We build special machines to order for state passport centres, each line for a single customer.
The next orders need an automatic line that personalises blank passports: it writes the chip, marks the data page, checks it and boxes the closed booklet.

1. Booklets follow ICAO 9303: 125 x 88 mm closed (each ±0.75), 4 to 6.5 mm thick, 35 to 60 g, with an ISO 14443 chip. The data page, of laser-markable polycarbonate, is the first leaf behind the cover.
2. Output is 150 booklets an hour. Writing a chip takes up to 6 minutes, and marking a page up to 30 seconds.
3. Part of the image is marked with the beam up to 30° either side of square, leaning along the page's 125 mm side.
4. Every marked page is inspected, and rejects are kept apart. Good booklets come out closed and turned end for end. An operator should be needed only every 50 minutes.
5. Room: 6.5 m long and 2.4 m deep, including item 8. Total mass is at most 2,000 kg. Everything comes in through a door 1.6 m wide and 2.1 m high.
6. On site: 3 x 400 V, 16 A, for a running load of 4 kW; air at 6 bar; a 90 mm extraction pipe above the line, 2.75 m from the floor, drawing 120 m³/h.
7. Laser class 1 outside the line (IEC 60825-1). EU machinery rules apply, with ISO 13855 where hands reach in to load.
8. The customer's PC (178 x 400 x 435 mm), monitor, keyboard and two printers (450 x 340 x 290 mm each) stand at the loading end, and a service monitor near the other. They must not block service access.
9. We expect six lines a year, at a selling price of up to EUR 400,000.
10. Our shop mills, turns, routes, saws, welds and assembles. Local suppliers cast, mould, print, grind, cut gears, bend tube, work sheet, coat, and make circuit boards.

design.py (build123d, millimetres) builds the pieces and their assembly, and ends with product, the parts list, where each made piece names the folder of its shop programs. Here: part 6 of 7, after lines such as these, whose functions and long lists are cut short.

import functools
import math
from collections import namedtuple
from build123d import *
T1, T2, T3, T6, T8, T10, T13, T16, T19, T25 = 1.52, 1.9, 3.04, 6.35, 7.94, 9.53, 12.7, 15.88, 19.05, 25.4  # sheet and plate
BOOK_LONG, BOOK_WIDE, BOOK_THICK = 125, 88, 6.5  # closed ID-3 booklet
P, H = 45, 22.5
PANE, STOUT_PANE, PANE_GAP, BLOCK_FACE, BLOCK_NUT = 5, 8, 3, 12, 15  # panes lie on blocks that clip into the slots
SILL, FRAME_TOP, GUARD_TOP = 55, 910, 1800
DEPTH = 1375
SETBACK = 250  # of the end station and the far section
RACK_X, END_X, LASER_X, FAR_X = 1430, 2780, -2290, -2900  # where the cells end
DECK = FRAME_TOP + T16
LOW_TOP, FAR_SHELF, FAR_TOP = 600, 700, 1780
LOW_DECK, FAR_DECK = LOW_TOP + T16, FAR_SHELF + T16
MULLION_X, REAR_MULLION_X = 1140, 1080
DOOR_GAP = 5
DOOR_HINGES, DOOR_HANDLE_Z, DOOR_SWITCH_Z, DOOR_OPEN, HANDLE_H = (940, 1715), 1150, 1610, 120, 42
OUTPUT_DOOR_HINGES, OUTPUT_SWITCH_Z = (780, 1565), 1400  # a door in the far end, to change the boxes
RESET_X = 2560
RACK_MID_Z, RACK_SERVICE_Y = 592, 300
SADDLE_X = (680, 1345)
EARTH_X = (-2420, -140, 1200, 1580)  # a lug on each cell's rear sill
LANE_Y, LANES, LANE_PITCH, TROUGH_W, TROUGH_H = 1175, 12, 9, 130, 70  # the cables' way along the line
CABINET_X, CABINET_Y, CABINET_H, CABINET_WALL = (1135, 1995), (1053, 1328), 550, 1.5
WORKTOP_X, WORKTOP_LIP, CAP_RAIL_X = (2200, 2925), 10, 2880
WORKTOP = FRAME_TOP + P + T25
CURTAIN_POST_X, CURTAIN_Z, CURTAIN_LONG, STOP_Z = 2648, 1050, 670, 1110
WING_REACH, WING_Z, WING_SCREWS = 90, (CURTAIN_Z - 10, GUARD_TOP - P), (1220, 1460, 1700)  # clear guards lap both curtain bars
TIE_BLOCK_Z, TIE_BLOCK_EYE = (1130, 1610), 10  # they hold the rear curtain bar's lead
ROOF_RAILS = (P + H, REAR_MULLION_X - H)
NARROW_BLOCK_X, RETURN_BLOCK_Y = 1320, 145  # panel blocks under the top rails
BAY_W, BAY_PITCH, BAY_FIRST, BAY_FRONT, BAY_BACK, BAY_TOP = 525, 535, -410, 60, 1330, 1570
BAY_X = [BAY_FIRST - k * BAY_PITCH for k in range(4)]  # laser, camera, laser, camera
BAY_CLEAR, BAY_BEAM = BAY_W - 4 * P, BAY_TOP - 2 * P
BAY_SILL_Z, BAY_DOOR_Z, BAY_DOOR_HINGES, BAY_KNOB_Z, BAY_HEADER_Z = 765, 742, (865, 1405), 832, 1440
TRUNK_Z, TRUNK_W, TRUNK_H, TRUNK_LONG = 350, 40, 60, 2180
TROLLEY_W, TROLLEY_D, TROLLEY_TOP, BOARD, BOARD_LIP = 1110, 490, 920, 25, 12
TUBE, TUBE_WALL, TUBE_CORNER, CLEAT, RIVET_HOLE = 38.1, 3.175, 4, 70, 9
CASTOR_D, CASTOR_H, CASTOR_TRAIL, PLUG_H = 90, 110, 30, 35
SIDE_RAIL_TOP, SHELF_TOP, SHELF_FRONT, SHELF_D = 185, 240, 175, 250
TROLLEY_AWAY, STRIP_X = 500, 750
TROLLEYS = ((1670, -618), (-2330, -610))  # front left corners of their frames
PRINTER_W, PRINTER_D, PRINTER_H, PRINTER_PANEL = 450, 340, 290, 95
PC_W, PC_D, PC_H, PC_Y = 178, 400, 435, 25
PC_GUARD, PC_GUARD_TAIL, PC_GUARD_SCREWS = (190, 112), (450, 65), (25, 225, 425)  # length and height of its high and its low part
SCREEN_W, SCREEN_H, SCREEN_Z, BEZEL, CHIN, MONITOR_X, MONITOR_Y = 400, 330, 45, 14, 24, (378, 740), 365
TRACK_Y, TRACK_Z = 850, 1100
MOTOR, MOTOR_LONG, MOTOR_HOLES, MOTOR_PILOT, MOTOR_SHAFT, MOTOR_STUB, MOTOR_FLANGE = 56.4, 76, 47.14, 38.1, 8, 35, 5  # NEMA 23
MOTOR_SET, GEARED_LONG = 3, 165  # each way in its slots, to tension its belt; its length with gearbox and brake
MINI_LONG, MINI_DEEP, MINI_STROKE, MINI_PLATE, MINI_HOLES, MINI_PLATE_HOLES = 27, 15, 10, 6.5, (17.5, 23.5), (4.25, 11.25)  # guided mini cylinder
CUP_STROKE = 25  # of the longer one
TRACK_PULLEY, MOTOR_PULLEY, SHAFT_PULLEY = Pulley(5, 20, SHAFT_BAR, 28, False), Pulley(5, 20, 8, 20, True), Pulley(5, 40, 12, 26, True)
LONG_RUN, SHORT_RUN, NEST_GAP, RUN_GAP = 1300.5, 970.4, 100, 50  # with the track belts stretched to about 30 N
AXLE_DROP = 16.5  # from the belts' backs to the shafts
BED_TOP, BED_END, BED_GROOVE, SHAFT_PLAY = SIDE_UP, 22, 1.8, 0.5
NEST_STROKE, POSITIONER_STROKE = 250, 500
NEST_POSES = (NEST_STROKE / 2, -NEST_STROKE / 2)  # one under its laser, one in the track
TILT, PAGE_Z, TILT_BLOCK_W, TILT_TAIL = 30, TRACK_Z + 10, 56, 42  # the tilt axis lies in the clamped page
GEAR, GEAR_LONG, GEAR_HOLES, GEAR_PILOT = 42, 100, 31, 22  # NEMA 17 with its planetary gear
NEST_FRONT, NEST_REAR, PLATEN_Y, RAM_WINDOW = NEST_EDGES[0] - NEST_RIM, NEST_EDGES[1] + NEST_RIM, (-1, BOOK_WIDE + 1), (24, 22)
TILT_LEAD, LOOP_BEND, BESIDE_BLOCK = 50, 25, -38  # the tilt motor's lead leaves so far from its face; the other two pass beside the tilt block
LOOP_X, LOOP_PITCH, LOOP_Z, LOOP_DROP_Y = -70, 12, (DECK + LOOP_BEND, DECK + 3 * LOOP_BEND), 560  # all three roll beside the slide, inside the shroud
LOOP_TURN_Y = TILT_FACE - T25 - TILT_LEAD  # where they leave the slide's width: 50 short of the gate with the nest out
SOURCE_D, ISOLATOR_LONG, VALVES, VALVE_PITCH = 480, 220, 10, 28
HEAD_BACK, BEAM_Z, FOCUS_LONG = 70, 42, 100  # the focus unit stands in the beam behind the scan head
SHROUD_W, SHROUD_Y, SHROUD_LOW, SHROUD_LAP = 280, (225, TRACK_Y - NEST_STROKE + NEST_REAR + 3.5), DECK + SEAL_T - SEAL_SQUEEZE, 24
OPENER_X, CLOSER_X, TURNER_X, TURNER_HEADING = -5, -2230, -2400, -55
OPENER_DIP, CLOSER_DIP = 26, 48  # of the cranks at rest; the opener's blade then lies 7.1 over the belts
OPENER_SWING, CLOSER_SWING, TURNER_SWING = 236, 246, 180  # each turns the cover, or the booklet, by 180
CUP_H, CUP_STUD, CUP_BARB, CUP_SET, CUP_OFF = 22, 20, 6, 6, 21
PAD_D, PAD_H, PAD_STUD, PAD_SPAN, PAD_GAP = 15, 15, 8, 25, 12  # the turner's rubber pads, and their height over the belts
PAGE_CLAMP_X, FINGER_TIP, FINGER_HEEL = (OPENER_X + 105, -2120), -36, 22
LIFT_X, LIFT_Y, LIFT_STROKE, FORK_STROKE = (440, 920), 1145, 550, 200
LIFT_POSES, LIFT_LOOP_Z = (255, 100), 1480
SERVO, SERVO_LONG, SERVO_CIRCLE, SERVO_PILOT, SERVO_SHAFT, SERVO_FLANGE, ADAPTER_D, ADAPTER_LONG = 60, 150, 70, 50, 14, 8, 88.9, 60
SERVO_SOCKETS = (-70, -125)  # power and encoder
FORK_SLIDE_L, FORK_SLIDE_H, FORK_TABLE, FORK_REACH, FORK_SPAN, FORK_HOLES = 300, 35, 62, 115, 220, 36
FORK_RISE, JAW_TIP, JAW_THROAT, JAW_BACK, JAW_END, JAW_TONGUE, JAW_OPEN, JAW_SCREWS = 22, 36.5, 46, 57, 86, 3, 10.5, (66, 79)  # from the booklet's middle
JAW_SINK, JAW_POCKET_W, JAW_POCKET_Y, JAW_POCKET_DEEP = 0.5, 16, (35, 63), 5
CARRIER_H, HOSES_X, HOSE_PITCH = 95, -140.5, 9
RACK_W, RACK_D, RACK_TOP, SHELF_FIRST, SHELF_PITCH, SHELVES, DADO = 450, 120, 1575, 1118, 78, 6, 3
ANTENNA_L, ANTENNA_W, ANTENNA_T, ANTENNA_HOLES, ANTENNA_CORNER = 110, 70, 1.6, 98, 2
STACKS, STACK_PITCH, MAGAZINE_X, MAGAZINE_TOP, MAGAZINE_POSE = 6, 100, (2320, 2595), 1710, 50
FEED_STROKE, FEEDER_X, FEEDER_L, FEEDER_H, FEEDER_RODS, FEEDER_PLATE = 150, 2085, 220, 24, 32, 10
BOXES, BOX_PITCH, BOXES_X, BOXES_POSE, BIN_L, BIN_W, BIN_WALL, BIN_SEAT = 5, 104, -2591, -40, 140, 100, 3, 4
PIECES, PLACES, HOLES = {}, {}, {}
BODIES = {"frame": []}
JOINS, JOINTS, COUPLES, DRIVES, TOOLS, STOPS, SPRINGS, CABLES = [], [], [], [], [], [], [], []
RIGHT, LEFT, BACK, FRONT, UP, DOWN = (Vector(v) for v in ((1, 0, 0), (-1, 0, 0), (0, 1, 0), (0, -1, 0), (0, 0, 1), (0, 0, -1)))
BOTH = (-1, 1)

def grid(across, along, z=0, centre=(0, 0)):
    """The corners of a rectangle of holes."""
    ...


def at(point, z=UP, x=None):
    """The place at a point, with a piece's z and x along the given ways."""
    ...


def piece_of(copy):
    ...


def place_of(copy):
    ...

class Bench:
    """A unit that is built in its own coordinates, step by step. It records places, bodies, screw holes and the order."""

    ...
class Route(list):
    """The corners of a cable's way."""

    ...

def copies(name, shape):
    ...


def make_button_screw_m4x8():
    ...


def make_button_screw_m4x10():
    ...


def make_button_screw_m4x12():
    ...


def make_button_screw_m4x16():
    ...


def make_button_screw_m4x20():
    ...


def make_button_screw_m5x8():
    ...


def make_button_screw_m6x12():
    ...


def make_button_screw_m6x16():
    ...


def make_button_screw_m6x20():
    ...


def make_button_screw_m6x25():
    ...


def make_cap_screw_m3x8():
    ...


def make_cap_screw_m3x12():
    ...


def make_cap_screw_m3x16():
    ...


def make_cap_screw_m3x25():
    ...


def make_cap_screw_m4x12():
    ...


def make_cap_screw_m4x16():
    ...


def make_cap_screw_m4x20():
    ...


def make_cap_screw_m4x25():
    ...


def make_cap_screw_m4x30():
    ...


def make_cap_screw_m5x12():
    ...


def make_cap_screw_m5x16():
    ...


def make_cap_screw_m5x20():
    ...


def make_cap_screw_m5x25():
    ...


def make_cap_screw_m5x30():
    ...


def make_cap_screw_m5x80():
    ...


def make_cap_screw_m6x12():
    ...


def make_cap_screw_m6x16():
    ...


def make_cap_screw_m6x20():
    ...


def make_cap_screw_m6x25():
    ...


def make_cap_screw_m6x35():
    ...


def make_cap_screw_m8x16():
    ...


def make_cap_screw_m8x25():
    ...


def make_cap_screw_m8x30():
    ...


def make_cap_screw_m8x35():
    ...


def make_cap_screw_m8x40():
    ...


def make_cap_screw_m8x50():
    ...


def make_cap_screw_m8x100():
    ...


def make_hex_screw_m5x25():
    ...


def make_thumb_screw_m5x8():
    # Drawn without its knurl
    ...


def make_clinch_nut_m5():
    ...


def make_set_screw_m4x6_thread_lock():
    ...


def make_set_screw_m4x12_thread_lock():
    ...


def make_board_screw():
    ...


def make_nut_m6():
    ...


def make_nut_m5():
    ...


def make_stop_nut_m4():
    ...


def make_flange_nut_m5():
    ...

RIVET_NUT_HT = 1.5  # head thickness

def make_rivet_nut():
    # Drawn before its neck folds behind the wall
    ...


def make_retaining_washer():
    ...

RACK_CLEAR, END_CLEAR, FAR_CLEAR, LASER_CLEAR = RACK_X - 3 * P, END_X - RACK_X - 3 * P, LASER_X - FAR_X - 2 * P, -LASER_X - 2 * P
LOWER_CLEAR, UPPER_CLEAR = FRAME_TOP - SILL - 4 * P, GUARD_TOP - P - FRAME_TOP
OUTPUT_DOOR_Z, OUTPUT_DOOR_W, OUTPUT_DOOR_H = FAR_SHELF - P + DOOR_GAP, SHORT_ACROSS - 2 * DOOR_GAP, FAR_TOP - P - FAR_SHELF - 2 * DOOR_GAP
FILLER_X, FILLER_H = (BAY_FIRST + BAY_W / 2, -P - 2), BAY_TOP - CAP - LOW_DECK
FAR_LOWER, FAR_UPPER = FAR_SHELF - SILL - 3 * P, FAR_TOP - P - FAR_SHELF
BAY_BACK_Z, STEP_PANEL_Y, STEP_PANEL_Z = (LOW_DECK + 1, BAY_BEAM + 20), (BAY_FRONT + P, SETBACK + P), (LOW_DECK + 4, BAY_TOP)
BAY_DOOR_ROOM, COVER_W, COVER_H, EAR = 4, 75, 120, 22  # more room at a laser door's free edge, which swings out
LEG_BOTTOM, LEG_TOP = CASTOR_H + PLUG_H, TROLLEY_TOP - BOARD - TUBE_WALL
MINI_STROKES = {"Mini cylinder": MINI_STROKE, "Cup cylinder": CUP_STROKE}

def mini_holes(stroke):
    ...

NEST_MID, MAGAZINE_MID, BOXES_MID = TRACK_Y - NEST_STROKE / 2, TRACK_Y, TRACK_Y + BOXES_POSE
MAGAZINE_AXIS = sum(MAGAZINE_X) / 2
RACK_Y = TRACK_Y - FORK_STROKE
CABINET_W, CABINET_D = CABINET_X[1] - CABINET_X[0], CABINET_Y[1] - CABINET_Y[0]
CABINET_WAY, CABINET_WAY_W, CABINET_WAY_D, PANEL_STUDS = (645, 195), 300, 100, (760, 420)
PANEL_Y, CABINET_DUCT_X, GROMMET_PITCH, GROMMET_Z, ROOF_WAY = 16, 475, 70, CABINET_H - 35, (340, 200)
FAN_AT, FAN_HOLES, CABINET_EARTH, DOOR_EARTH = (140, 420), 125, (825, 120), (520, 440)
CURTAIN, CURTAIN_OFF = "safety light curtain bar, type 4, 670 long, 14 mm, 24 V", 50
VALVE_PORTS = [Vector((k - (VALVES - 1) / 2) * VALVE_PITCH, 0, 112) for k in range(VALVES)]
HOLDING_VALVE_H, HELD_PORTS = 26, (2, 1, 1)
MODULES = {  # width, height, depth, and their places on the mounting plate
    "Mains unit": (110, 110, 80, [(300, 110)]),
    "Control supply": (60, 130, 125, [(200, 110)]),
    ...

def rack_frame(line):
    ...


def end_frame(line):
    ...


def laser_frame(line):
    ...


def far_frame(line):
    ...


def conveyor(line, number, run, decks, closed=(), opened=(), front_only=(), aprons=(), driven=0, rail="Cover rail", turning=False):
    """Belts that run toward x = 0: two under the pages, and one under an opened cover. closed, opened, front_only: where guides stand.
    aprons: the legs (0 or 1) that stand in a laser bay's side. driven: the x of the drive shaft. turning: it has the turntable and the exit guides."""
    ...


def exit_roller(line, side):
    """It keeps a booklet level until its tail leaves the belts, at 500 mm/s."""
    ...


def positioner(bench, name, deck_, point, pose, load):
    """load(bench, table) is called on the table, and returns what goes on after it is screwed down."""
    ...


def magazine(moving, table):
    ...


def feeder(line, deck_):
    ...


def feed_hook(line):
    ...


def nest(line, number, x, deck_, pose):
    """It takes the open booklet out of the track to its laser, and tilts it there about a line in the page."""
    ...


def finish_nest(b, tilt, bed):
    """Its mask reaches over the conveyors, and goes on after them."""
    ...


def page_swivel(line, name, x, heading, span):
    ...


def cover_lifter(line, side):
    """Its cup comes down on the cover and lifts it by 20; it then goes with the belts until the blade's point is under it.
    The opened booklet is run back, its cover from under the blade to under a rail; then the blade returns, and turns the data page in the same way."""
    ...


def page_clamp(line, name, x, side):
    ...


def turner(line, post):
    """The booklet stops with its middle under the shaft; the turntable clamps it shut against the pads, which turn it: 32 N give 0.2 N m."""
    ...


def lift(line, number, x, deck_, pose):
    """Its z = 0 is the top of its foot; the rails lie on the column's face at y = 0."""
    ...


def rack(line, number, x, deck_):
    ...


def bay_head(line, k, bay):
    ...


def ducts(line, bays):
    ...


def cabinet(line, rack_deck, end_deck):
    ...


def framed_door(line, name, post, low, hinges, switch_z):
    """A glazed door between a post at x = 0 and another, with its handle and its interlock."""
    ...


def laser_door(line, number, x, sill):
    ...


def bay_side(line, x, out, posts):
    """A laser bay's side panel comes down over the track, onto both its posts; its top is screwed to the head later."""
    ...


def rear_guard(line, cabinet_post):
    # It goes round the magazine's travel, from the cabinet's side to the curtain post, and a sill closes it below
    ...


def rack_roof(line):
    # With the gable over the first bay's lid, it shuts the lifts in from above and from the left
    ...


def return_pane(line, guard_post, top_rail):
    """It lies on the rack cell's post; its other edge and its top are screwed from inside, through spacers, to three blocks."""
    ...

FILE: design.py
def guards(line, rack_cell, end, laser, far, cabinet_post):
    front, rear = rack_cell["front"], rack_cell["rear"]
    for x in ROOF_RAILS:
        line.between("Cross rail", (x, P, GUARD_TOP - H), BACK, front["top"], rear["top"], UP)
    guard_post, (curtain_post, _) = end["front"]["left"], end["curtain posts"]
    rail = line.strut("Guard rail", (RACK_X, SETBACK + H, GUARD_TOP - H), RIGHT, UP)
    line.butt(guard_post, rail)
    line.butt(rail, curtain_post)
    return_rail = line.strut("Return rail", (RACK_X + H, P, GUARD_TOP - H), BACK, UP)
    line.butt(return_rail, front["top"])

    for x in EARTH_X:
        line.mount(["Earth lug"], (x, DEPTH - H, SILL + 2 * P), [(x, DEPTH - H, SILL + 2 * P)], UP, RIGHT, 2)

    def between_posts(name, wall, centre, out, **more):
        left, right = (wall["left"], wall["right"])[::1 if out.Y < 0 else -1]
        line.glaze(name, centre, out, left=left, right=right, **more)

    low, high = (SILL + FRAME_TOP) / 2, FRAME_TOP + UPPER_CLEAR / 2
    line.glaze("Return panel", (RACK_X - H, (P + SETBACK) / 2, low), RIGHT, left=front["right"])
    for key, out in (("front", FRONT), ("rear", BACK)):
        y, set_back = (H, SETBACK + H) if key == "front" else (DEPTH - H, DEPTH - H)
        between_posts("Rack lower pane", rack_cell[key], (P + RACK_CLEAR / 2, y, low), out, top=rack_cell[key]["beam"], bottom=rack_cell[key]["sill"])
        between_posts("End panel", end[key], (RACK_X + P + END_CLEAR / 2, set_back, low), out)
        between_posts("Far lower pane", far[key], ((FAR_X + LASER_X) / 2, set_back, SILL + 2 * P + FAR_LOWER / 2), out)
        between_posts("Far upper pane", far[key], ((FAR_X + LASER_X) / 2, set_back, FAR_SHELF + FAR_UPPER / 2), out)
        for k in (1, 3):
            line.glaze("Laser base pane", (LASER_X + P + k * LASER_CLEAR / 4, y, (SILL + P + LOW_TOP) / 2), out, top=laser[key]["ledge"], bottom=laser[key]["sill"])
    head = line.panel_block(Vector(NARROW_BLOCK_X, H, GUARD_TOP - P), DOWN, FRONT, front["top"], PANE)
    line.glaze("Narrow pane", ((MULLION_X + RACK_X - P) / 2, H, high), FRONT, [head], left=front["mullion"], right=front["right"])
    line.glaze("Rack rear pane", ((P + REAR_MULLION_X) / 2, DEPTH - H, high), BACK, left=rear["mullion"], right=rear["left"], top=rear["top"], bottom=rear["beam"])
    return_pane(line, guard_post, return_rail)
    skirt = [line.panel_block(Vector(x, SETBACK + H, FRAME_TOP), UP, FRONT, end["front"]["beam"], STOUT_PANE) for x in (RACK_X + 200, WORKTOP_X[0] - 100)]
    line.glaze("Guard pane", ((RACK_X + H + CURTAIN_POST_X) / 2, SETBACK + H, (WORKTOP + GUARD_TOP - P) / 2), FRONT, skirt, left=guard_post, right=curtain_post, top=rail)
    rear_guard(line, cabinet_post)
    line.glaze("End wall pane", (END_X - H, (SETBACK + P + DEPTH) / 2, low), RIGHT, left=end["backing"], right=end["rear"]["right"], top=end["wall top"], bottom=end["wall bottom"])
    bottom, top, _ = far["left rails"]
    line.glaze("Far end lower pane", (FAR_X + H, (SETBACK + DEPTH) / 2, (SILL + FAR_SHELF - H) / 2), LEFT, left=far["rear"]["left"], right=far["front"]["left"], top=top, bottom=bottom)
    middle = (LOW_DECK + BAY_BEAM) / 2
    for key, y, out, post in zip(("front", "rear"), (BAY_FRONT + H, BAY_BACK - H), (FRONT, BACK), laser["filler posts"]):
        between_posts("Filler pane", dict(left=laser["bays"][0][key][1], right=post), (sum(FILLER_X) / 2, y, LOW_DECK + FILLER_H / 2), out)
    rack_roof(line)
    for k, (x, bay) in enumerate(zip(BAY_X, laser["bays"])):
        if k % 2:
            line.glaze("Bay window", (x, BAY_BACK - H, middle), BACK, left=bay["rear"][1], right=bay["rear"][0])
            line.glaze("Bay window", (x, BAY_FRONT + H, middle), FRONT, left=bay["front"][0], right=bay["front"][1])
            line.mount(["Bay header"], at((x, BAY_FRONT, BAY_HEADER_Z), FRONT), [(x + s * (BAY_CLEAR / 2 + H), BAY_FRONT, BAY_HEADER_Z - 14) for s in BOTH], FRONT, UP, T3)
            line.mount(["Tie plate"], at((x, BAY_FRONT, BAY_TOP - P), FRONT), [(x, BAY_FRONT, BAY_TOP - P + s * H) for s in BOTH], FRONT, RIGHT, T6)
        else:
            points = [(x + s * (BAY_CLEAR / 2 + H), BAY_BACK, sum(BAY_BACK_Z) / 2 + z) for s in BOTH for z in (-370, 0, 370)]
            line.mount(["Bay back panel"], at((x, BAY_BACK, sum(BAY_BACK_Z) / 2), BACK), points, BACK, UP, T2, kind="Button screw")
            laser_door(line, k // 2 + 1, x, bay["front sill"])
    framed_door(line, "rack door", front["mullion"], FRAME_TOP + DOOR_GAP, DOOR_HINGES, DOOR_SWITCH_Z)
    framed_door(line.in_place(Location((FAR_X, DEPTH, 0), -90)), "output door", far["front"]["left"], OUTPUT_DOOR_Z, OUTPUT_DOOR_HINGES, OUTPUT_SWITCH_Z)
    reset = Vector(RESET_X, SETBACK, FRAME_TOP - H)
    line.mount(["Reset button box", "Reset button head"], at(reset, FRONT), [reset + RIGHT * x for x in (-34, 34)], FRONT, RIGHT, 7)
    for x in SADDLE_X:
        line.mount(["Cable saddle"], (x, H, GUARD_TOP), [(x + 40, H, GUARD_TOP)], UP, RIGHT, 7)
    for y, inward in ((SETBACK + H, BACK), (DEPTH - H, FRONT)):
        foot = Vector(CURTAIN_POST_X + H, y, CURTAIN_Z)
        top = foot + UP * CURTAIN_LONG  # the upper bracket slides down its slot onto the bar
        line.mount(["Curtain bracket"], foot, [foot + DOWN * 34], RIGHT, UP, 7)
        line.put_unit(["Light curtain bar", "Light curtain window"], at(top, DOWN) if inward == BACK else foot, UP, 30)
        line.slot_nuts(6, [top + UP * 34], RIGHT, UP)
        line.slot_screws(6, [top + UP * 34], RIGHT, 7, [line.put("Curtain bracket", at(top, DOWN), UP, 30)])
    points = [(CURTAIN_POST_X, SETBACK, z) for z in WING_SCREWS]
    line.mount_pane("Curtain wing", at((CURTAIN_POST_X, SETBACK, WING_Z[0]), FRONT), FRONT, 60, points, FRONT, UP)
    for z in TIE_BLOCK_Z:
        foot = Vector(CURTAIN_POST_X - H, DEPTH - H, z)
        line.mount(["Cable tie block"], at(foot, LEFT, UP), [foot + UP * 20], LEFT, UP, 3, kind="Button screw")
    for x, y, out in ((CURTAIN_POST_X, SETBACK, FRONT), (FAR_X + H, SETBACK, FRONT), (LASER_X - H, DEPTH, BACK)):
        line.mount(["Stop button box", "Stop button head"], at((x, y, STOP_Z), out, UP.cross(out)), [(x, y, STOP_Z + z) for z in (-44, 44)], out, UP, 7)
    ends = {out: [(CURTAIN_POST_X, y, WORKTOP + z) for z in (25, COVER_H - 25)] for y, out in ((SETBACK + P, BACK), (DEPTH - P, FRONT))}
    for out, points in ends.items():
        line.slot_nuts(6, points, out, UP)
    cover = line.put("Magazine guard", at((CURTAIN_POST_X + COVER_W - 15, (SETBACK + DEPTH) / 2, WORKTOP + COVER_H / 2), RIGHT), RIGHT, 150)
    for out, points in ends.items():
        line.slot_screws(6, points, out, T1, [cover], kind="Button screw")


# ---------------------------------------------------------------- trolleys
def trolley(line, number, corner, near):
    b, half, sides = line.aside(f"trolley {number}", Pos(*corner, 0), f"trolley {number}"), TUBE / 2, []
    for x, inward in ((half, RIGHT), (TROLLEY_W - half, LEFT)):
        side = b.aside("left side" if inward.X > 0 else "right side")
        legs = [side.put("Trolley leg", at((x, y, LEG_BOTTOM), UP, way)) for y, way in ((half, RIGHT), (TROLLEY_D - half, LEFT))]
        rungs = [side.put(name, at((x, TUBE, z - half), BACK), inward) for name, z in (("Trolley rung", SIDE_RAIL_TOP), ("Trolley top rung", LEG_TOP))]
        cleats = [side.put("Trolley cleat", at(Vector(x, y, LEG_TOP - half) + inward * half, inward, out), inward) for y, out in ((half, FRONT), (TROLLEY_D - half, BACK))]
        JOINS.extend([rung, leg, "weld"] for rung in rungs for leg in legs)  # MIG fillets
        JOINS.extend([cleat, leg, "weld"] for cleat, leg in zip(cleats, legs))
        b.fit(side)
        sides.append((x, inward, legs, rungs[0], cleats))

    def rivet_nut(tube, point, out):
        b.hole(tube, "pilot", RIVET_HOLE, point, -out, TUBE_WALL + 1)
        JOINS.append([b.put("Rivet nut", at(point, out), out, 20), tube, "crimp"])
        return point + out * RIVET_NUT_HT

    aprons = []
    for k, (y, out) in enumerate(((0, FRONT), (TROLLEY_D, BACK))):
        heads = [rivet_nut(tube, Vector(x, y, LEG_TOP - half) + way * along, out) for x, way, legs, _, cleats in sides for tube, along in ((legs[k], 0), (cleats[k], half + CLEAT * 0.7))]
        aprons.append(b.put("Trolley apron", at((TROLLEY_W * (1 - k), heads[0].Y + out.Y * TUBE_WALL, LEG_TOP + TUBE_WALL), out.cross(UP), -out)))
        b.screws(6, 25, [head + out * TUBE_WALL for head in heads], -out, aprons[-1:], kind="Button screw")
    top = b.put("Trolley top", (TROLLEY_W / 2, TROLLEY_D / 2, TROLLEY_TOP - BOARD))
    for apron, y in zip(aprons, (22, TROLLEY_D - 22)):
        points = [Vector(x, y, LEG_TOP) for x in (180, TROLLEY_W / 2, TROLLEY_W - 180)]
        for point in points:
            b.hole(apron, "clear", 4, point, UP, 10)
            b.hole(top, "pilot", 3, point, UP, 21)
        b.put_all("Board screw", [at(p, DOWN) for p in points], DOWN, 25)
    for x, _, legs, _, _ in sides:
        for leg, y in zip(legs, (half, TROLLEY_D - half)):
            JOINS.append([b.put("Castor plug", (x, y, CASTOR_H), DOWN, 40), leg, "press"])
            b.put_unit(["Castor fork", "Castor wheel"], Location((x, y, 0), 215 if x < TUBE else 100), DOWN, 40)

    def rest(names, place, on, way=UP):
        JOINS.append([b.put_unit(names, place, way, 500)[0], on, "rests"])

    if near:
        y = SHELF_FRONT + SHELF_D / 2
        heads = [rivet_nut(rung, p, UP) for x, _, _, rung, _ in sides for p in grid(0, SHELF_D + EAR + 4, SIDE_RAIL_TOP, (x, y))]
        shelf = b.put("Trolley shelf", at((TROLLEY_W / 2, y, heads[0].Z), UP, BACK))
        b.screws(6, 20, [head + UP * T2 for head in heads], DOWN, [shelf], kind="Button screw")
        for x in (128, 603):
            rest(["Printer body", "Printer covers"], (x, SHELF_FRONT - 8, SHELF_TOP), shelf, FRONT)
        edge = TROLLEY_W + BOARD_LIP
        guard = b.put("PC guard", at((edge, PC_Y, TROLLEY_TOP - BOARD), RIGHT), RIGHT)
        points = [Vector(edge + T2, PC_Y + y, TROLLEY_TOP - BOARD / 2) for y in PC_GUARD_SCREWS]
        for point in points:
            b.hole(guard, "clear", 4, point, LEFT, 10)
            b.hole(top, "pilot", 3, point, LEFT, 21)
        b.put_all("Board screw", [at(p, RIGHT) for p in points], RIGHT, 25)
        point = Vector(STRIP_X, TROLLEY_D + BOARD_LIP, TROLLEY_TOP - BOARD / 2)
        strip = b.put("Socket strip", at(point, BACK, LEFT), BACK)
        points = [point + Vector(x, 3) for x in (-162, 162)]
        for point in points:
            b.hole(strip, "clear", 4, point, FRONT, 10)
            b.hole(top, "pilot", 3, point, FRONT, 21)
        b.put_all("Board screw", [at(p, BACK) for p in points], BACK, 25)
        rest(["PC case", "PC front"], (TROLLEY_W - PC_W, PC_Y, TROLLEY_TOP), top)
        rest(["Keyboard case", "Keyboard keys"], (190, 62, TROLLEY_TOP), top)
        rest(["Mouse"], (790, 100, TROLLEY_TOP), top)
    rest(["Monitor case" if near else "Dark monitor case", "Monitor screen"], (MONITOR_X[number - 1], MONITOR_Y, TROLLEY_TOP), top)
    line.fit(b, FRONT, 500)
    line.joint(b.name, "slide", (*corner, 0), FRONT, (0, TROLLEY_AWAY), loose=True)
    return b

def build():
    line = Bench()
    rack_cell = rack_frame(line)
    end = end_frame(line)
    laser = laser_frame(line)
    feeder(line, end["deck"])
    nests = [nest(line, number, x, laser["deck"], pose) for number, (x, pose) in enumerate(zip(BAY_X[::2], NEST_POSES), 1)]
    conveyor(line, 1, LONG_RUN, (rack_cell["deck"], end["deck"]), closed=(720, 1080))
    opening = conveyor(line, 2, LONG_RUN, (laser["deck"], rack_cell["deck"]), opened=(230, 710), front_only=[1115], aprons=[0])
    conveyor(line, 3, SHORT_RUN, (laser["deck"],) * 2, opened=(290, 680), aprons=(0, 1), rail="Camera rail")
    closing = conveyor(line, 4, SHORT_RUN, (laser["deck"],) * 2, opened=[680], aprons=[1], driven=SHORT_RUN, rail="Camera rail", turning=True)
    feed_hook(line)
    for parts in nests:
        finish_nest(*parts)
    exit_roller(line, closing)
    far = far_frame(line)
    page_swivel(line, "opener", OPENER_X, 180 + OPENER_DIP, (-OPENER_SWING, 0))
    cover_lifter(line, opening)
    page_swivel(line, "closer", CLOSER_X, -CLOSER_DIP, (0, CLOSER_SWING))
    for name, x, side in zip(("opener finger", "closer finger"), PAGE_CLAMP_X, (opening, closing)):
        page_clamp(line, name, x, side)
    turner(line, laser["turner post"])
    positioner(line, "magazine", end["worktop"], (MAGAZINE_AXIS, MAGAZINE_MID, WORKTOP), MAGAZINE_POSE, magazine)
    for number, (x, pose) in enumerate(zip(LIFT_X, LIFT_POSES), 1):
        rack(line, number, x, rack_cell["deck"])
        lift(line, number, x, rack_cell["deck"], pose)
    chain = Vector(LIFT_X[1] + RACK_W / 2 + 10, 440, DECK)
    line.screws(6, 20, [chain + p for p in grid(24, 0, 7, (0, -72))], DOWN, [line.put("Cable chain", chain)], rack_cell["deck"])
    cabinet_post = cabinet(line, rack_cell["deck"], end["deck"])
    for x, bay in zip(BAY_X[::2], laser["bays"][::2]):
        bay["sides"] = [bay_side(line, x, RIGHT * s, posts) for s, *posts in zip(BOTH, bay["front"], bay["rear"])]
    for k in (0, 2, 1, 3):
        bay_head(line, k, laser["bays"][k])
    ducts(line, laser["bays"])
    guards(line, rack_cell, end, laser, far, cabinet_post)
    carts = [trolley(line, number, corner, number == 1) for number, corner in enumerate(TROLLEYS, 1)]
    wiring(line, carts)
    return line.steps


# ---------------------------------------------------------------- cables and hoses, hidden runs
CROSS_Z, HOSE_Z, FAR_CROSS_Z, FAR_RUN_Z, FLOOR_Z = 700, 845, 635, 800, 8  # levels on which they run
RISE_X = (CABINET_X[0] + CABINET_WAY[0] - CABINET_WAY_W / 2 + 15, CABINET_X[0] + CABINET_WAY[0] + CABINET_WAY_W / 2 - 15)
RISE_Y, LINK_Y, BAY_DROP_Y, TRACK_DROP_Y = 1255, 1300, 1190, TRACK_Y - 100
HEAD_DROP_Y, FIBRE_DROP_Y, LIFTER_DROP_X = 1090, 1165, 140
NETWORK = "Network switch-1"
PANEL_WAY_Z = 780  # a bush in each end panel
MOTOR_LEAD, SIGNAL_LEAD, POWER_LEAD, COAX, HOSE, FIBRE, FIBRE_BEND = 7, 4.5, 8, 1.8, 4, 8, 80
HOSE_BLACK, HOSE_BLUE, EARTH = "black plastic", "#5a6aa0 plastic", "#9ab030 plastic"


def on(copy, point, way=None, length=0):
    """A route that starts at a point of a piece, and leaves it along a way; both in the piece's coordinates."""
    frame = Plane(place_of(copy))
    route = Route([frame.from_local_coords(Vector(point))])
    return Route([*route, frame.from_local_coords(Vector(point) + way * length)]) if length else route


def all_of(name):
    return [f"{name}-{k}" for k in range(1, len(PLACES[name]) + 1)]


def part_on(name, body):
    return next(copy for copy in all_of(name) if copy in BODIES[body])


def air_port(body, side, length):
    """A route from the port, on one side or the other, of the small cylinder that moves a body."""
    kind = next(kind for kind in MINI_STROKES if any(piece_of(copy) == kind + " plate" for copy in BODIES[body]))
    case = part_on(kind + " plate", body).replace(" plate", "")
    return on(case, (side * 8.5, -7.5, mini_holes(MINI_STROKES[kind])[1] - 1.5), RIGHT * side, length)


def case_of(joint):
    """The fixed part of a joint's motor or cylinder."""
    return next(drive["by"][0] for drive in DRIVES if drive["joint"] == joint)


def rolling_loop(route, number, lane, tilting=0):
    """Leads a route forward along a nest, through its hanger, round a loop that rolls half as fast as its slide, and down through the deck.
    tilting: how many of its first corners tilt with the nest. Returns it with the words for its cable."""
    out = NEST_STROKE / 2 - NEST_POSES[number - 1]
    route = route.to(y=TRACK_Y - NEST_STROKE + out + LOOP_TURN_Y).to(x=BAY_X[2 * number - 2] + LOOP_X - lane * LOOP_PITCH).to(z=LOOP_Z[1])
    moving = [f"nest tilt {number}"] * tilting + [f"nest slide {number}"] * (len(route) - tilting)
    route = route.to(y=SHROUD_Y[0] + 30 + out / 2).to(z=LOOP_Z[0]).to(y=LOOP_DROP_Y + 30 * lane).to(z=HOSE_Z)
    return route, dict(moving=moving, bend=LOOP_BEND, bush="Membrane grommet")


def in_from_far(route):
    return route.to(z=FAR_RUN_Z).to(x=LASER_X + 50).to(z=CROSS_Z)


class Loom:
    """Hands out the cabinet's plugs and the lanes in the trough."""

    def __init__(self, line):
        self.line, self.taken, self.lanes = line, {}, 0

    def plug(self, copy):
        width, height, depth, _ = MODULES[piece_of(copy)]
        self.taken[copy] = k = self.taken.get(copy, -1) + 1
        row, column = divmod(k, (width - 8) // 8)
        return on(copy, (8 * column + 8 - width / 2, 8 + 8 * row - height / 2, depth + 12))[0]

    def home(self, d, route, copy, **more):
        """Leads a cable on from under a deck to a unit in the cabinet."""
        plug, start = self.plug(copy), route[-1]
        x, y = min(max(plug.X, RISE_X[0]), RISE_X[1]), RISE_Y + 8 * (self.taken[copy] % 4)
        if start.X < RACK_X:
            layer, lane = divmod(self.lanes, LANES)
            self.lanes += 1
            lane_y = LANE_Y + (lane - (LANES - 1) / 2) * LANE_PITCH
            if abs(start.Y - lane_y) > 60:
                route = route.to(y=lane_y)
            route = route.to(start.X + 120, lane_y, LOW_DECK + 8 + layer * LANE_PITCH).to(x=x - 90)
        route = route.to(x, y, CROSS_Z + 80)
        route = route.to(z=plug.Z) if x == plug.X else route.to(z=plug.Z - 60).to(x=plug.X, z=plug.Z)
        self.line.cable(d, route.to(*plug), **more)

    def up_front(self, route, copy, k, **more):
        """Leads a cable on from under the end deck, up the trunking on the cabinet's front, and in by grommet -1, 0 or 1."""
        plug, foot = self.plug(copy), Vector(CABINET_X[0] + CABINET_DUCT_X, CABINET_Y[0] - 23, FRAME_TOP)
        if k == 0:
            self.line.bush("End deck-1", foot)
        route = route.to(y=foot.Y - 90).to(x=foot.X + 5 * k).to(y=foot.Y).to(z=DECK + GROMMET_Z - 100).to(foot.X + k * GROMMET_PITCH, foot.Y - 15, DECK + GROMMET_Z)
        self.line.cable(SIGNAL_LEAD, route.to(y=LINK_Y).to(plug.X, z=plug.Z).to(*plug), **more)

    def off_door(self, d, start, copy, k, **more):
        """A lead along the cabinet's door and down its hinge side, where it twists as the door swings."""
        route = Route([start]).to(y=LINK_Y + 5).to(x=CABINET_X[0] + 30 + 12 * k).by(DOWN * 250).to(y=RISE_Y + 15)
        plug = self.plug(copy)
        self.line.cable(d, route.to(x=plug.X, z=plug.Z).to(*plug), **more)

    def link(self, d, start, end, **more):
        """A lead inside the cabinet, between units or points."""
        a, b = (self.plug(p) if isinstance(p, str) else p for p in (start, end))
        self.line.cable(d, Route([a]).to(y=LINK_Y).to(b.X, z=b.Z).to(*b), **more)


def wire_cabinet(loom):
    inlet, switch, safety = on("Supply inlet-1", (0, 0, 0))[0], on("Main switch-1", (0, 0, 0))[0], "Safety controller-1"
    loom.line.cable(POWER_LEAD, Route([inlet]).to(y=LINK_Y - 15).to(x=switch.X - 5).to(y=switch.Y))
    loom.off_door(POWER_LEAD, switch + RIGHT * 5, "Mains unit-1", 0)
    loom.off_door(4, on("Cabinet door-1", (DOOR_EARTH[0], CABINET_D - 14, DOOR_EARTH[1]))[0], "Mains unit-1", 1, finish=EARTH)
    loom.off_door(SIGNAL_LEAD, on("Filter fan-1", (0, 45, 0))[0], "Control supply-1", 2)
    for copy, point in (("Mounting plate-1", (8 - PANEL_STUDS[0] / 2, PANEL_STUDS[1] / 2, T6)), ("Cabinet-1", (*CABINET_EARTH, CABINET_WALL + 14))):
        loom.link(4, "Mains unit-1", on(copy, point)[0], finish=EARTH)
    for k, lug in enumerate(all_of("Earth lug")):
        loom.home(4, on(lug, (24, 0, 4.5), RIGHT, 20).to(y=LINK_Y - 20 - 8 * k, z=SILL + 3 * P).to(x=RISE_X[1] - 30 + 8 * k).to(z=CROSS_Z), "Mains unit-1", finish=EARTH)
    feeds = [("Mains unit-1", "Control supply-1"), ("Mains unit-1", "Drive contactor-1"), ("Drive contactor-1", "Drive contactor-2"), ("Drive contactor-2", "Motor supply-1")]
    feeds += [("Drive contactor-2", drive) for drive in all_of("Servo drive")] + [("Motor supply-1", driver) for driver in all_of("Stepper driver")]
    for pair in feeds:
        loom.link(6, *pair)
    signals = [("Control supply-1", "PLC-1"), ("Control supply-1", safety), (safety, "PLC-1"), *[(safety, coil) for coil in all_of("Drive contactor")]]
    signals += [("Control supply-1", NETWORK), ("Control supply-1", "Industrial PC-1"), (NETWORK, "Industrial PC-1"), (NETWORK, "PLC-1")]
    signals += [(unit, drive) for unit in ("PLC-1", safety) for drive in all_of("Servo drive") + all_of("Stepper driver")]  # the fieldbus; safe torque off and the brakes' supply
    for pair in signals:
        loom.link(SIGNAL_LEAD, *pair, finish="grey plastic")
    for d, side, unit in ((POWER_LEAD, -6, "PLC-1"), (SIGNAL_LEAD, 6, NETWORK)):  # to the reader box
        plug = loom.plug(unit)
        loom.line.cable(d, on("Cabinet-1", (ROOF_WAY[0] + side, ROOF_WAY[1], CABINET_H), DOWN, 40).to(y=LINK_Y, z=plug.Z + 90).to(x=plug.X, z=plug.Z).to(*plug))
    loom.line.cable(SIGNAL_LEAD, on("Signal tower stem-1", (0, 12, 30), BACK, 40).by(DOWN * 30))


def wire_motors(loom, decks):
    drivers = [driver for driver in all_of("Stepper driver") for _ in range(4)]

    def socket(name, length=0):
        case = case_of(name)
        return on(case, (0, 0, -8 - (MOTOR_LONG if piece_of(case) == "Stepper case" else GEARED_LONG)), DOWN, length)

    def home(route, *through, **more):
        loom.home(MOTOR_LEAD, route, drivers.pop(), through=through, **more)

    home(socket("boxes", 35).by(RIGHT * 70).to(z=FAR_CROSS_Z))
    home(in_from_far(socket("turner")), decks["laser"])
    for name, deck_, way in (("transport 4", "laser", RIGHT), ("transport 3", "laser", LEFT), ("transport 2", "laser", LEFT), ("transport 1", "rack", LEFT)):
        home(socket(name, 35).by(way * 65).to(z=CROSS_Z), decks[deck_])
    home(socket("closer", 35).to(z=CROSS_Z), decks["laser"])
    home(socket("opener", 35).to(z=CROSS_Z), decks["rack"])
    home(socket("magazine").to(z=CROSS_Z))
    for number in (1, 2):
        slide = f"nest slide {number}"
        home(socket(slide).to(z=CROSS_Z))
        route, words = rolling_loop(on(f"Tilt motor case-{number}", (0, -GEAR / 2, -TILT_LEAD)), number, 1)
        home(route.to(y=TRACK_Y).to(z=CROSS_Z), decks["laser"], **words)
        for z in SERVO_SOCKETS:
            loom.home(POWER_LEAD, on(f"Servo case-{number}", (0, SERVO / 2 + 12, z), BACK, 35).to(z=CROSS_Z), f"Servo drive-{number}", finish="#e07820 plastic")


def wire_sensors(loom, decks):
    def home(route, deck_=None, unit="PLC-1", through=(), **more):
        loom.home(SIGNAL_LEAD, route, unit, through=[*through, *([decks[deck_]] if deck_ else [])], **more)

    for number in (1, 2):
        route, words = rolling_loop(on(part_on("Home sensor", f"nest slide {number}"), (0, -6, 15), FRONT, -BESIDE_BLOCK - 6), number, 0)
        home(route.to(y=TRACK_Y - 30).to(z=CROSS_Z), "laser", **words)
    for sensor in (copy for copy in all_of("Home sensor") if copy in BODIES["frame"]):
        route = on(sensor, (0, -6, 15), FRONT, 28)
        deck_ = "far" if route[0].X < LASER_X else "laser" if route[0].X < 0 else "worktop"
        if route[0].Z > TRACK_Z:  # on a swivel
            route, deck_ = on(sensor, (-8, 0, 15), LEFT, 67).by(Plane(place_of(sensor)).z_dir * 45), "laser" if route[0].X < 0 else "rack"
        home(route.to(z=FAR_CROSS_Z if deck_ == "far" else CROSS_Z), deck_)
    for barrier in all_of("Light barrier"):
        route = on(barrier, (0, -10, 5.5), FRONT, 14)
        home(route.to(z=CROSS_Z) if route[0].X > LASER_X else in_from_far(route), "laser" if route[0].X < 0 else "rack")
    home(on("Page reader-1", (35, 0, 55), RIGHT, 30).to(z=CROSS_Z), "rack", NETWORK)
    loom.up_front(on("Feed cylinder-1", (50 - FEEDER_L, -29, FEEDER_H / 2), FRONT, 18).to(z=CROSS_Z), "PLC-1", 1, through=[decks["end"]])
    for camera in all_of("Camera"):
        home(on(camera, (15, 0, 40), RIGHT, 80).to(y=BAY_DROP_Y).to(z=CROSS_Z), "laser", NETWORK)
    safety = "Safety controller-1"
    *laser_switches, rack_switch, output_switch = all_of("Door switch")
    for switch in laser_switches:
        home(on(switch, (0, -32, 17)).to(z=HOSE_Z - 10).to(y=TRACK_Y - 50).to(z=CROSS_Z), unit=safety)
    switches = all_of("Housing switch")
    for at_hatch, at_shutter in zip(switches[::2], switches[1::2]):
        home(on(at_hatch, (8, 0, 18), UP, 20).to(z=HOSE_Z - 10).to(y=TRACK_Y - 50).by(RIGHT * 40).to(z=CROSS_Z), "laser", safety)
        home(on(at_shutter, (8, 0, 18)).to(y=HEAD_DROP_Y - 30).to(z=CROSS_Z), "laser", safety)
    home(on(rack_switch, (0, 32, 17)).to(z=GUARD_TOP + 20).to(y=P + 25).to(RACK_X - 70, 620, 1420).to(z=CROSS_Z), "rack", safety)
    home(on("Reset button box-1", (0, -20, 20)).to(z=PANEL_WAY_Z).to(y=SETBACK + 100).to(z=CROSS_Z), unit=safety, through=["End panel-1"])
    near, *far = all_of("Stop button box")
    home(on(near, (21, 0, 22), RIGHT, 56).to(z=WORKTOP + 22).to(y=SETBACK + 70).to(z=CROSS_Z), "worktop", safety)
    for stop, pane_ in zip(far, all_of("Far upper pane")):
        route = on(stop, (21, 0, 22), RIGHT, 35)
        home(route.by(Plane(place_of(stop)).z_dir * -110).to(z=FAR_CROSS_Z), "far", safety, [pane_])
    way_in = on(far[0], (21, 0, 22), RIGHT, 35)[-1] + UP * 5  # beside that button's lead, through the same bushes
    route = on(output_switch, (0, -32, 17)).to(z=STOP_Z + 75).to(y=way_in.Y).to(x=way_in.X).to(z=way_in.Z)
    home(route.by(BACK * 115).to(z=FAR_CROSS_Z).to(x=LASER_X + 50), unit=safety)
    for k, y, beside, low, inward in ((-1, SETBACK + H, BACK * (H - 8), COVER_H + 30, BACK * 35), (0, DEPTH - H, LEFT * (H + TIE_BLOCK_EYE), 90, FRONT * 50)):  # over the post, and down it
        route = Route([Vector(CURTAIN_POST_X + H + CURTAIN_OFF, y, CURTAIN_Z + CURTAIN_LONG)]).to(z=GUARD_TOP + 35).to(CURTAIN_POST_X + beside.X, y + beside.Y)
        loom.up_front(route.to(z=WORKTOP + low).by(inward).to(z=CROSS_Z - 10 + 10 * k), safety, k, through=[decks["worktop"]], bend=30)


def wire_lasers(loom, decks):
    for x, head, focus, source in zip(BAY_X[::2], all_of("Scan head"), all_of("Focus unit"), all_of("Laser source")):
        rear = on(source, (0, SOURCE_D, 100))[0]
        fibre = on(focus, (0, FOCUS_LONG + ISOLATOR_LONG, BEAM_Z)).to(y=FIBRE_DROP_Y).to(z=rear.Z).to(*rear)
        loom.line.cable(FIBRE, fibre, [decks["laser"]], "Large cable bush", FIBRE_BEND, finish="#e0c030 plastic")
        for route in (on(head, (-52, 45, BEAM_Z)).to(x=x - 120), on(focus, (-40, FOCUS_LONG / 2, BEAM_Z)).to(x=x - 95)):  # the mirrors, and the moving lens
            loom.line.cable(MOTOR_LEAD, route.to(y=HEAD_DROP_Y).to(z=rear.Z).to(y=rear.Y), [decks["laser"]])
        for side, d, unit in ((80, POWER_LEAD, "Mains unit-1"), (100, SIGNAL_LEAD, NETWORK), (115, SIGNAL_LEAD, "Safety controller-1")):
            loom.home(d, on(source, (side, SOURCE_D, 80), BACK, 100), unit)
    for k, board in enumerate(all_of("Antenna board")):  # up between the racks, and over to the readers
        row, column = divmod(k, SHELVES)
        x, z = RACK_X - 190 + 12 * column, RACK_TOP + 70 + 12 * row
        route = on(board, (0, ANTENNA_W / 2 - 4, ANTENNA_T + 1)).to(y=RACK_Y - RACK_D / 2 - 12 - 2.5 * row).to(x=sum(LIFT_X) / 2 + 2.5 * column)
        loom.line.cable(COAX, route.to(z=z).to(x=x).to(y=CABINET_Y[0]))


def pipe_air(loom, decks):
    line, islands, units = loom.line, all_of("Valve island"), all_of("Air service unit")
    held = {island: list(range(count)) for island, count in zip(islands, HELD_PORTS)}
    free = {island: list(range(count, VALVES)) for island, count in zip(islands, HELD_PORTS)}

    def hose(route, island, *through, holding=False, **more):
        """Leads a hose on to the island's next valve, in a loop from below."""
        k = held[island].pop() if holding else free[island].pop(len(free[island]) // 2)
        port = on(island, VALVE_PORTS[k] + UP * HOLDING_VALVE_H * holding)[0]
        low = port.Z - 50 - 15 * (k % 3)
        line.cable(HOSE if island == islands[0] else 6, route.to(x=port.X).to(y=port.Y + 120).to(z=low).to(y=port.Y).to(*port), through, **{"finish": HOSE_BLACK, **more})

    for k, x in enumerate((15 - FEEDER_L, -15)):
        hose(on("Feed cylinder-1", (x, -29, FEEDER_H / 2), FRONT, 18).to(z=CROSS_Z + 40).to(y=TRACK_Y - 250 + 8 * k), islands[0], decks["end"], finish=HOSE_BLUE)
    for number, x in enumerate(LIFT_X, 1):
        name, fork, cylinder = f"lift {number}", f"fork {number}", case_of(f"fork {number}")
        clamps = [air_port(f"clamp {2 * number - 1 + k}", -1, 8.5).to(y=TRACK_Y + FORK_REACH + 38) for k in (0, 1)]
        line.cable(HOSE, clamps[1].by(DOWN * 18).to(x=clamps[0][-1].X).to(*clamps[0][-1]), moving=[fork] * 6, finish=HOSE_BLUE)  # to a tee
        ports = [on(cylinder, (10 - FORK_SLIDE_L / 2, 25, z)) for z in (7, 14, 21)]
        line.bush(decks["rack"], Vector(x + HOSES_X, LIFT_Y + 40, FRAME_TOP), "Large cable bush")
        for k, route in enumerate((clamps[0], *ports)):
            beside, low = x + HOSES_X + HOSE_PITCH * (1.5 - k), route[0].Z
            route = (route.to(x=beside) if k else route).to(y=LIFT_Y - 80).to(z=low - 140).to(y=LIFT_Y - 10).to(z=LIFT_LOOP_Z).to(y=LIFT_Y + 40).to(z=CROSS_Z + 40)
            more = dict(moving=[name] * 4 if k else [fork] * 5, bend=25)
            if k < 3:
                hose(route.to(y=TRACK_Y - 200 + 8 * k), islands[0], holding=k == 0, finish=HOSE_BLUE, **more)
            else:  # reed switches
                loom.home(SIGNAL_LEAD, route, "PLC-1", **more)
    purged = [(on(camera, (15, 0, 20), RIGHT, 130), 30) for camera in all_of("Camera")] + [(on(head, (52, 20, 20), RIGHT, 63), 40) for head in all_of("Scan head")]
    for route, short in purged:  # purge air keeps the lenses clean
        island = min(islands[1:], key=lambda copy: abs(place_of(copy).position.X + BAY_PITCH / 2 - route[0].X))
        hose(route.to(y=BAY_DROP_Y - short).to(z=HOSE_Z), island, decks["laser"], decks["low"])
    for number in (1, 2):
        tilt, (front, rear) = f"nest tilt {number}", (air_port(f"platen {2 * number - 1 + k}", 1, 20) for k in (0, 1))
        line.cable(HOSE, rear.to(*front[-1]), moving=[tilt] * 3, finish=HOSE_BLACK)  # to a tee
        x, y, _ = place_of(f"Nest-{number}").position
        route, words = rolling_loop(front.to(x + BESIDE_BLOCK, y + NEST_FRONT, LOOP_Z[1]), number, 2, tilting=2)
        hose(route, islands[number], decks["laser"], decks["low"], holding=True, **words)
        *ports, reed = (on(case_of(f"shutter {number}"), (FORK_SLIDE_L / 2 - 10, -25, 7 * k), FRONT, 30 * k).to(y=HEAD_DROP_Y + 8 * k) for k in (1, 2, 3))
        for route in ports:
            hose(route.to(z=HOSE_Z), islands[number], decks["laser"], decks["low"])
        loom.home(SIGNAL_LEAD, reed.to(z=CROSS_Z), "PLC-1", through=[decks["laser"]])
    barb = (0, 0, CUP_STUD + CUP_BARB)
    opening = ((on(part_on("Suction cup", "lifter cup"), barb, UP, 50).to(LIFTER_DROP_X, TRACK_DROP_Y), ["lifter cup"] * 2),
               (air_port("lifter cup", 1, 0).to(y=TRACK_DROP_Y - 30).to(x=LIFTER_DROP_X), ["cover lifter"]),
               (air_port("cover lifter", 1, 25).to(y=TRACK_DROP_Y), []), (air_port("opener finger", 1, 25).to(y=TRACK_DROP_Y), []))
    for k, (route, bodies) in enumerate(opening):
        hose(route.to(z=FAR_RUN_Z - 8 * (k % 2)).to(y=TRACK_Y - 60 + 8 * (k // 2)), islands[1], decks["rack"], decks["low"], moving=bodies)
    hose(air_port("closer finger", 1, 25).to(y=TRACK_DROP_Y).to(z=HOSE_Z), islands[2], decks["laser"], decks["low"])
    hose(air_port("turntable lift", 1, 25).to(z=HOSE_Z), islands[2], decks["laser"], decks["low"])
    line.cable(POWER_LEAD, on(units[0], (-110, 0, 30)).to(*on(islands[0], (150, 0, 30))[0]), finish=HOSE_BLUE)
    plant = Route([Vector(2 * (RACK_X + P) + END_CLEAR - RESET_X, DEPTH + 20, PANEL_WAY_Z)]).to(y=DEPTH - 70).to(z=TRUNK_Z).to(y=RACK_SERVICE_Y + 100)
    inlet = on(units[0], (110, 0, 90), RIGHT, 60)
    line.cable(POWER_LEAD, plant.to(x=inlet[-1].X).to(y=inlet[-1].Y).to(*inlet[-1]).to(*inlet[0]), ["End panel-2"], finish=HOSE_BLUE)
    for j, unit in enumerate(("PLC-1", "Safety controller-1")):  # the fieldbus and the pressure switch; the valves' load supply and the dump valve
        for copy, half in ((islands[0], -150), (units[0], 110)):
            loom.home(SIGNAL_LEAD, on(copy, (half, 0, 45 - 20 * j), RIGHT * math.copysign(1, half), 45).by(BACK * (60 + 10 * j)).to(z=CROSS_Z), unit)
        for k, (copy, half) in enumerate(pair for island, service in zip(islands[1:], units[1:]) for pair in ((island, 150), (service, 110))):  # in the trunking
            route = on(copy, (half, -2 - 7 * j, 30), RIGHT, 180 - half).to(z=TRUNK_Z - 22 + 6 * k)
            loom.home(SIGNAL_LEAD, route.to(x=90 + 10 * (k + 4 * j)).to(z=CROSS_Z), unit)
    for k, (island, unit) in enumerate(zip(islands[1:], units[1:])):
        outlet = on(island, (150, -18, 55))[0]
        line.cable(POWER_LEAD, on(unit, (-110, -18, 55), LEFT, 40).to(z=TRUNK_Z + 15).to(x=outlet.X + 50).to(z=outlet.Z).to(*outlet), finish=HOSE_BLACK)
        route = on(unit, (110, -18, 90), RIGHT, 50).to(z=TRUNK_Z - 10 * k).to(x=200 + 20 * k).to(y=plant[-1].Y, z=TRUNK_Z)
        line.cable(POWER_LEAD, route.to(x=inlet[-1].X), finish=HOSE_BLUE)  # from a tee in the plant's hose


def wire_trolleys(loom, near, far):
    def cable(d, route, **more):
        loom.line.cable(d, route, moving=[near.body] * len(route), **more)

    behind, over = TROLLEYS[0][1] + TROLLEY_D + 50, TROLLEY_TOP + 30
    pc = [on("PC case-1", (30 + 20 * k, PC_D, 40 + 25 * k))[0] for k in range(7)]
    outlets = [on("Socket strip-1", (45 * k - 112, -22, 28))[0] for k in range(6)]
    for k, printer in enumerate(all_of("Printer body")):
        cable(SIGNAL_LEAD, on(printer, (330, PRINTER_D, 220)).to(y=behind + 15).by(LEFT * 25 + UP * 240).by(LEFT * 40 + UP * 90).to(z=over).to(pc[k].X, z=pc[k].Z).to(*pc[k]), bend=60)
        cable(MOTOR_LEAD, on(printer, (300 - 180 * k, PRINTER_D, 200)).to(y=behind).to(outlets[k].X, z=outlets[k].Z - 200).to(*outlets[k]), bend=60)
    for start, outlet, sag in ((pc[6], outlets[4], 300), (on("Monitor case-1", (80, 55, 100))[0], outlets[2], 350)):
        cable(MOTOR_LEAD, Route([start]).to(y=behind + 8).to(z=outlet.Z - 100).to((start.X + outlet.X) / 2, z=outlet.Z - sag).to(outlet.X, outlet.Y, outlet.Z - 150).to(*outlet), bend=50)
    cable(6, on("Monitor case-1", (110, 55, 100)).to(y=behind - 45).to(pc[2].X - 120, z=over - 15).to(pc[2].X, z=pc[2].Z).to(*pc[2]), bend=40)
    for plug, start in ((pc[3], on("Keyboard case-1", (420, 160, 6))), (pc[4], on("Mouse-1", (0, 55, 6)))):
        cable(3, start.by(BACK * 60).to(pc[0].X - 70, behind - 70).to(plug.X, z=plug.Z).to(*plug), bend=30)
    for d, route, unit in ((POWER_LEAD, Route([outlets[5]]), "Mains unit-1"), (6, Route([pc[5]]).to(y=behind + 20), NETWORK)):  # over the floor, under the sill
        loom.home(d, route.to(z=FLOOR_Z).by(LEFT * 150 + BACK * 100).to(y=SETBACK + 150).to(z=CROSS_Z), unit, moving=[near.body] * len(route), bend=60)
    for k, (d, unit) in enumerate(((POWER_LEAD, "Mains unit-1"), (6, "Industrial PC-1"))):  # the service monitor's mains and video
        route = on("Dark monitor case-1", (80 + 30 * k, 55, 100)).to(y=TROLLEYS[1][1] + TROLLEY_D + 50)
        loom.home(d, route.to(z=FLOOR_Z).to(y=SETBACK + 150 - 30 * k).to(x=150 + 15 * k).to(z=CROSS_Z), unit, moving=[far.body] * 2, bend=60)


def wiring(line, carts):
    loom = Loom(line)
    decks = {name.lower().removesuffix(" deck"): name + "-1" for name in ("Far deck", "Laser deck", "Low deck", "Rack deck", "End deck", "Worktop")}
    for wire in (wire_motors, wire_sensors, wire_lasers, pipe_air):
        wire(loom, decks)
    wire_trolleys(loom, *carts)
    wire_cabinet(loom)


# ---------------------------------------------------------------- one cycle
def belts(mm):
    """All four conveyors, so far along."""
    return {f"transport {k}": round(360 * mm / (TRACK_PULLEY.pitch * TRACK_PULLEY.teeth)) for k in (1, 2, 3, 4)}


def lifts(*heights):
    """Both lifts, with their booklets so high above the track."""
    return {f"lift {k}": height - pose for k, (height, pose) in enumerate(zip(heights, LIFT_POSES), 1)}


def shelf(k):
    return SHELF_FIRST + k * SHELF_PITCH + 3 - TRACK_Z


FORKS_IN, FORKS_BACK = ({"fork 1": y, "fork 2": y} for y in (FORK_STROKE, 0))
CLAMPS_SHUT, CLAMPS_OPEN = ({f"clamp {k}": z for k in (1, 2, 3, 4)} for z in (JAW_OPEN + JAW_SINK - BOOK_THICK, 0))
PLATENS_UP, PLATENS_DOWN = ({f"platen {k}": z for k in (1, 2, 3, 4)} for z in (MINI_STROKE - BOOK_THICK / 2, 0))
FINGERS_DOWN, FINGERS_UP = ({"opener finger": z, "closer finger": z} for z in (MINI_STROKE - BOOK_THICK + 1, 0))
TURNTABLE_UP = PAD_GAP + AXLE_DROP - BED_TOP - BOOK_THICK
SHOW = [
    {"move": {"feeder": FEED_STROKE, **lifts(0, 0), **PLATENS_UP, "lifter cup": CUP_STROKE - BOOK_THICK}, "seconds": 0.7},
    {"move": {"feeder": 0, **CLAMPS_SHUT, "nest tilt 1": TILT, "nest slide 2": NEST_STROKE, "lifter cup": 0, "turntable lift": TURNTABLE_UP}, "seconds": 0.7},
    {"move": {**lifts(shelf(5), shelf(3)), "shutter 2": -FORK_STROKE, "nest tilt 1": -TILT, "nest tilt 2": TILT, "cover lifter": MINI_STROKE, **FINGERS_DOWN,
              "turner": -TURNER_SWING, "turntable": -TURNER_SWING}, "seconds": 1.1},
    {"move": {**FORKS_IN, "nest tilt 1": 0, "nest tilt 2": -TILT, "opener": -OPENER_SWING, "closer": CLOSER_SWING, "boxes": BOX_PITCH, "magazine": -2 * STACK_PITCH}, "seconds": 1.4},
    {"move": {**CLAMPS_OPEN, **FINGERS_UP, "nest tilt 2": 0, "shutter 1": FORK_STROKE, "shutter 2": 0, "cover lifter": 0, "turntable lift": 0}, "seconds": 0.5},
    {"move": {**FORKS_BACK, "nest slide 1": -NEST_STROKE, "nest slide 2": 0, "opener": 0, "closer": 0, **belts(600)}, "seconds": 1.4},
    {"move": {**lifts(*LIFT_POSES), **PLATENS_DOWN, "turner": 0, "magazine": 0, "boxes": 0, **belts(1100)}, "seconds": 1.1},
    {"move": {"nest slide 1": 0, **belts(1400)}, "seconds": 0.7},
    {"move": {"shutter 1": 0}, "seconds": 0.5},
]


ORDER = build()

if __name__ == "__main__":
    assembly = Compound(children=[
        *copies("Button screw M4x8", make_button_screw_m4x8()),  # Button screw M4x8
        *copies("Button screw M4x10", make_button_screw_m4x10()),  # Button screw M4x10
        *copies("Button screw M4x12", make_button_screw_m4x12()),  # Button screw M4x12
        *copies("Button screw M4x16", make_button_screw_m4x16()),  # Button screw M4x16
        *copies("Button screw M4x20", make_button_screw_m4x20()),  # Button screw M4x20
        *copies("Button screw M5x8", make_button_screw_m5x8()),  # Button screw M5x8
        *copies("Button screw M6x12", make_button_screw_m6x12()),  # Button screw M6x12
        *copies("Button screw M6x16", make_button_screw_m6x16()),  # Button screw M6x16
        *copies("Button screw M6x20", make_button_screw_m6x20()),  # Button screw M6x20
        *copies("Button screw M6x25", make_button_screw_m6x25()),  # Button screw M6x25
        *copies("Cap screw M3x8", make_cap_screw_m3x8()),  # Cap screw M3x8
        *copies("Cap screw M3x12", make_cap_screw_m3x12()),  # Cap screw M3x12
        *copies("Cap screw M3x16", make_cap_screw_m3x16()),  # Cap screw M3x16
        *copies("Cap screw M3x25", make_cap_screw_m3x25()),  # Cap screw M3x25
        *copies("Cap screw M4x12", make_cap_screw_m4x12()),  # Cap screw M4x12
        *copies("Cap screw M4x16", make_cap_screw_m4x16()),  # Cap screw M4x16
        *copies("Cap screw M4x20", make_cap_screw_m4x20()),  # Cap screw M4x20
        *copies("Cap screw M4x25", make_cap_screw_m4x25()),  # Cap screw M4x25
        *copies("Cap screw M4x30", make_cap_screw_m4x30()),  # Cap screw M4x30
        *copies("Cap screw M5x12", make_cap_screw_m5x12()),  # Cap screw M5x12
        *copies("Cap screw M5x16", make_cap_screw_m5x16()),  # Cap screw M5x16
        *copies("Cap screw M5x20", make_cap_screw_m5x20()),  # Cap screw M5x20
        *copies("Cap screw M5x25", make_cap_screw_m5x25()),  # Cap screw M5x25
        *copies("Cap screw M5x30", make_cap_screw_m5x30()),  # Cap screw M5x30
        *copies("Cap screw M5x80", make_cap_screw_m5x80()),  # Cap screw M5x80
        *copies("Cap screw M6x12", make_cap_screw_m6x12()),  # Cap screw M6x12
        *copies("Cap screw M6x16", make_cap_screw_m6x16()),  # Cap screw M6x16
        *copies("Cap screw M6x20", make_cap_screw_m6x20()),  # Cap screw M6x20
        *copies("Cap screw M6x25", make_cap_screw_m6x25()),  # Cap screw M6x25
        *copies("Cap screw M6x35", make_cap_screw_m6x35()),  # Cap screw M6x35
        *copies("Cap screw M8x16", make_cap_screw_m8x16()),  # Cap screw M8x16
        *copies("Cap screw M8x25", make_cap_screw_m8x25()),  # Cap screw M8x25
        *copies("Cap screw M8x30", make_cap_screw_m8x30()),  # Cap screw M8x30
        *copies("Cap screw M8x35", make_cap_screw_m8x35()),  # Cap screw M8x35
        *copies("Cap screw M8x40", make_cap_screw_m8x40()),  # Cap screw M8x40
        *copies("Cap screw M8x50", make_cap_screw_m8x50()),  # Cap screw M8x50
        *copies("Cap screw M8x100", make_cap_screw_m8x100()),  # Cap screw M8x100
        *copies("Hex screw M5x25", make_hex_screw_m5x25()),  # Hex screw M5x25
        *copies("Thumb screw M5x8", make_thumb_screw_m5x8()),  # Thumb screw M5x8
        *copies("Clinch nut M5", make_clinch_nut_m5()),  # Clinch nut M5
        *copies("Set screw M4x6, thread lock", make_set_screw_m4x6_thread_lock()),  # Set screw M4x6, thread lock
        *copies("Set screw M4x12, thread lock", make_set_screw_m4x12_thread_lock()),  # Set screw M4x12, thread lock
        *copies("Board screw", make_board_screw()),  # Board screw
        *copies("Nut M6", make_nut_m6()),  # Nut M6
        *copies("Nut M5", make_nut_m5()),  # Nut M5

        *copies("Stop nut M4", make_stop_nut_m4()),  # Stop nut M4
        *copies("Flange nut M5", make_flange_nut_m5()),  # Flange nut M5
        *copies("Rivet nut", make_rivet_nut()),  # Rivet nut
        *copies("Retaining washer", make_retaining_washer()),  # Retaining washer
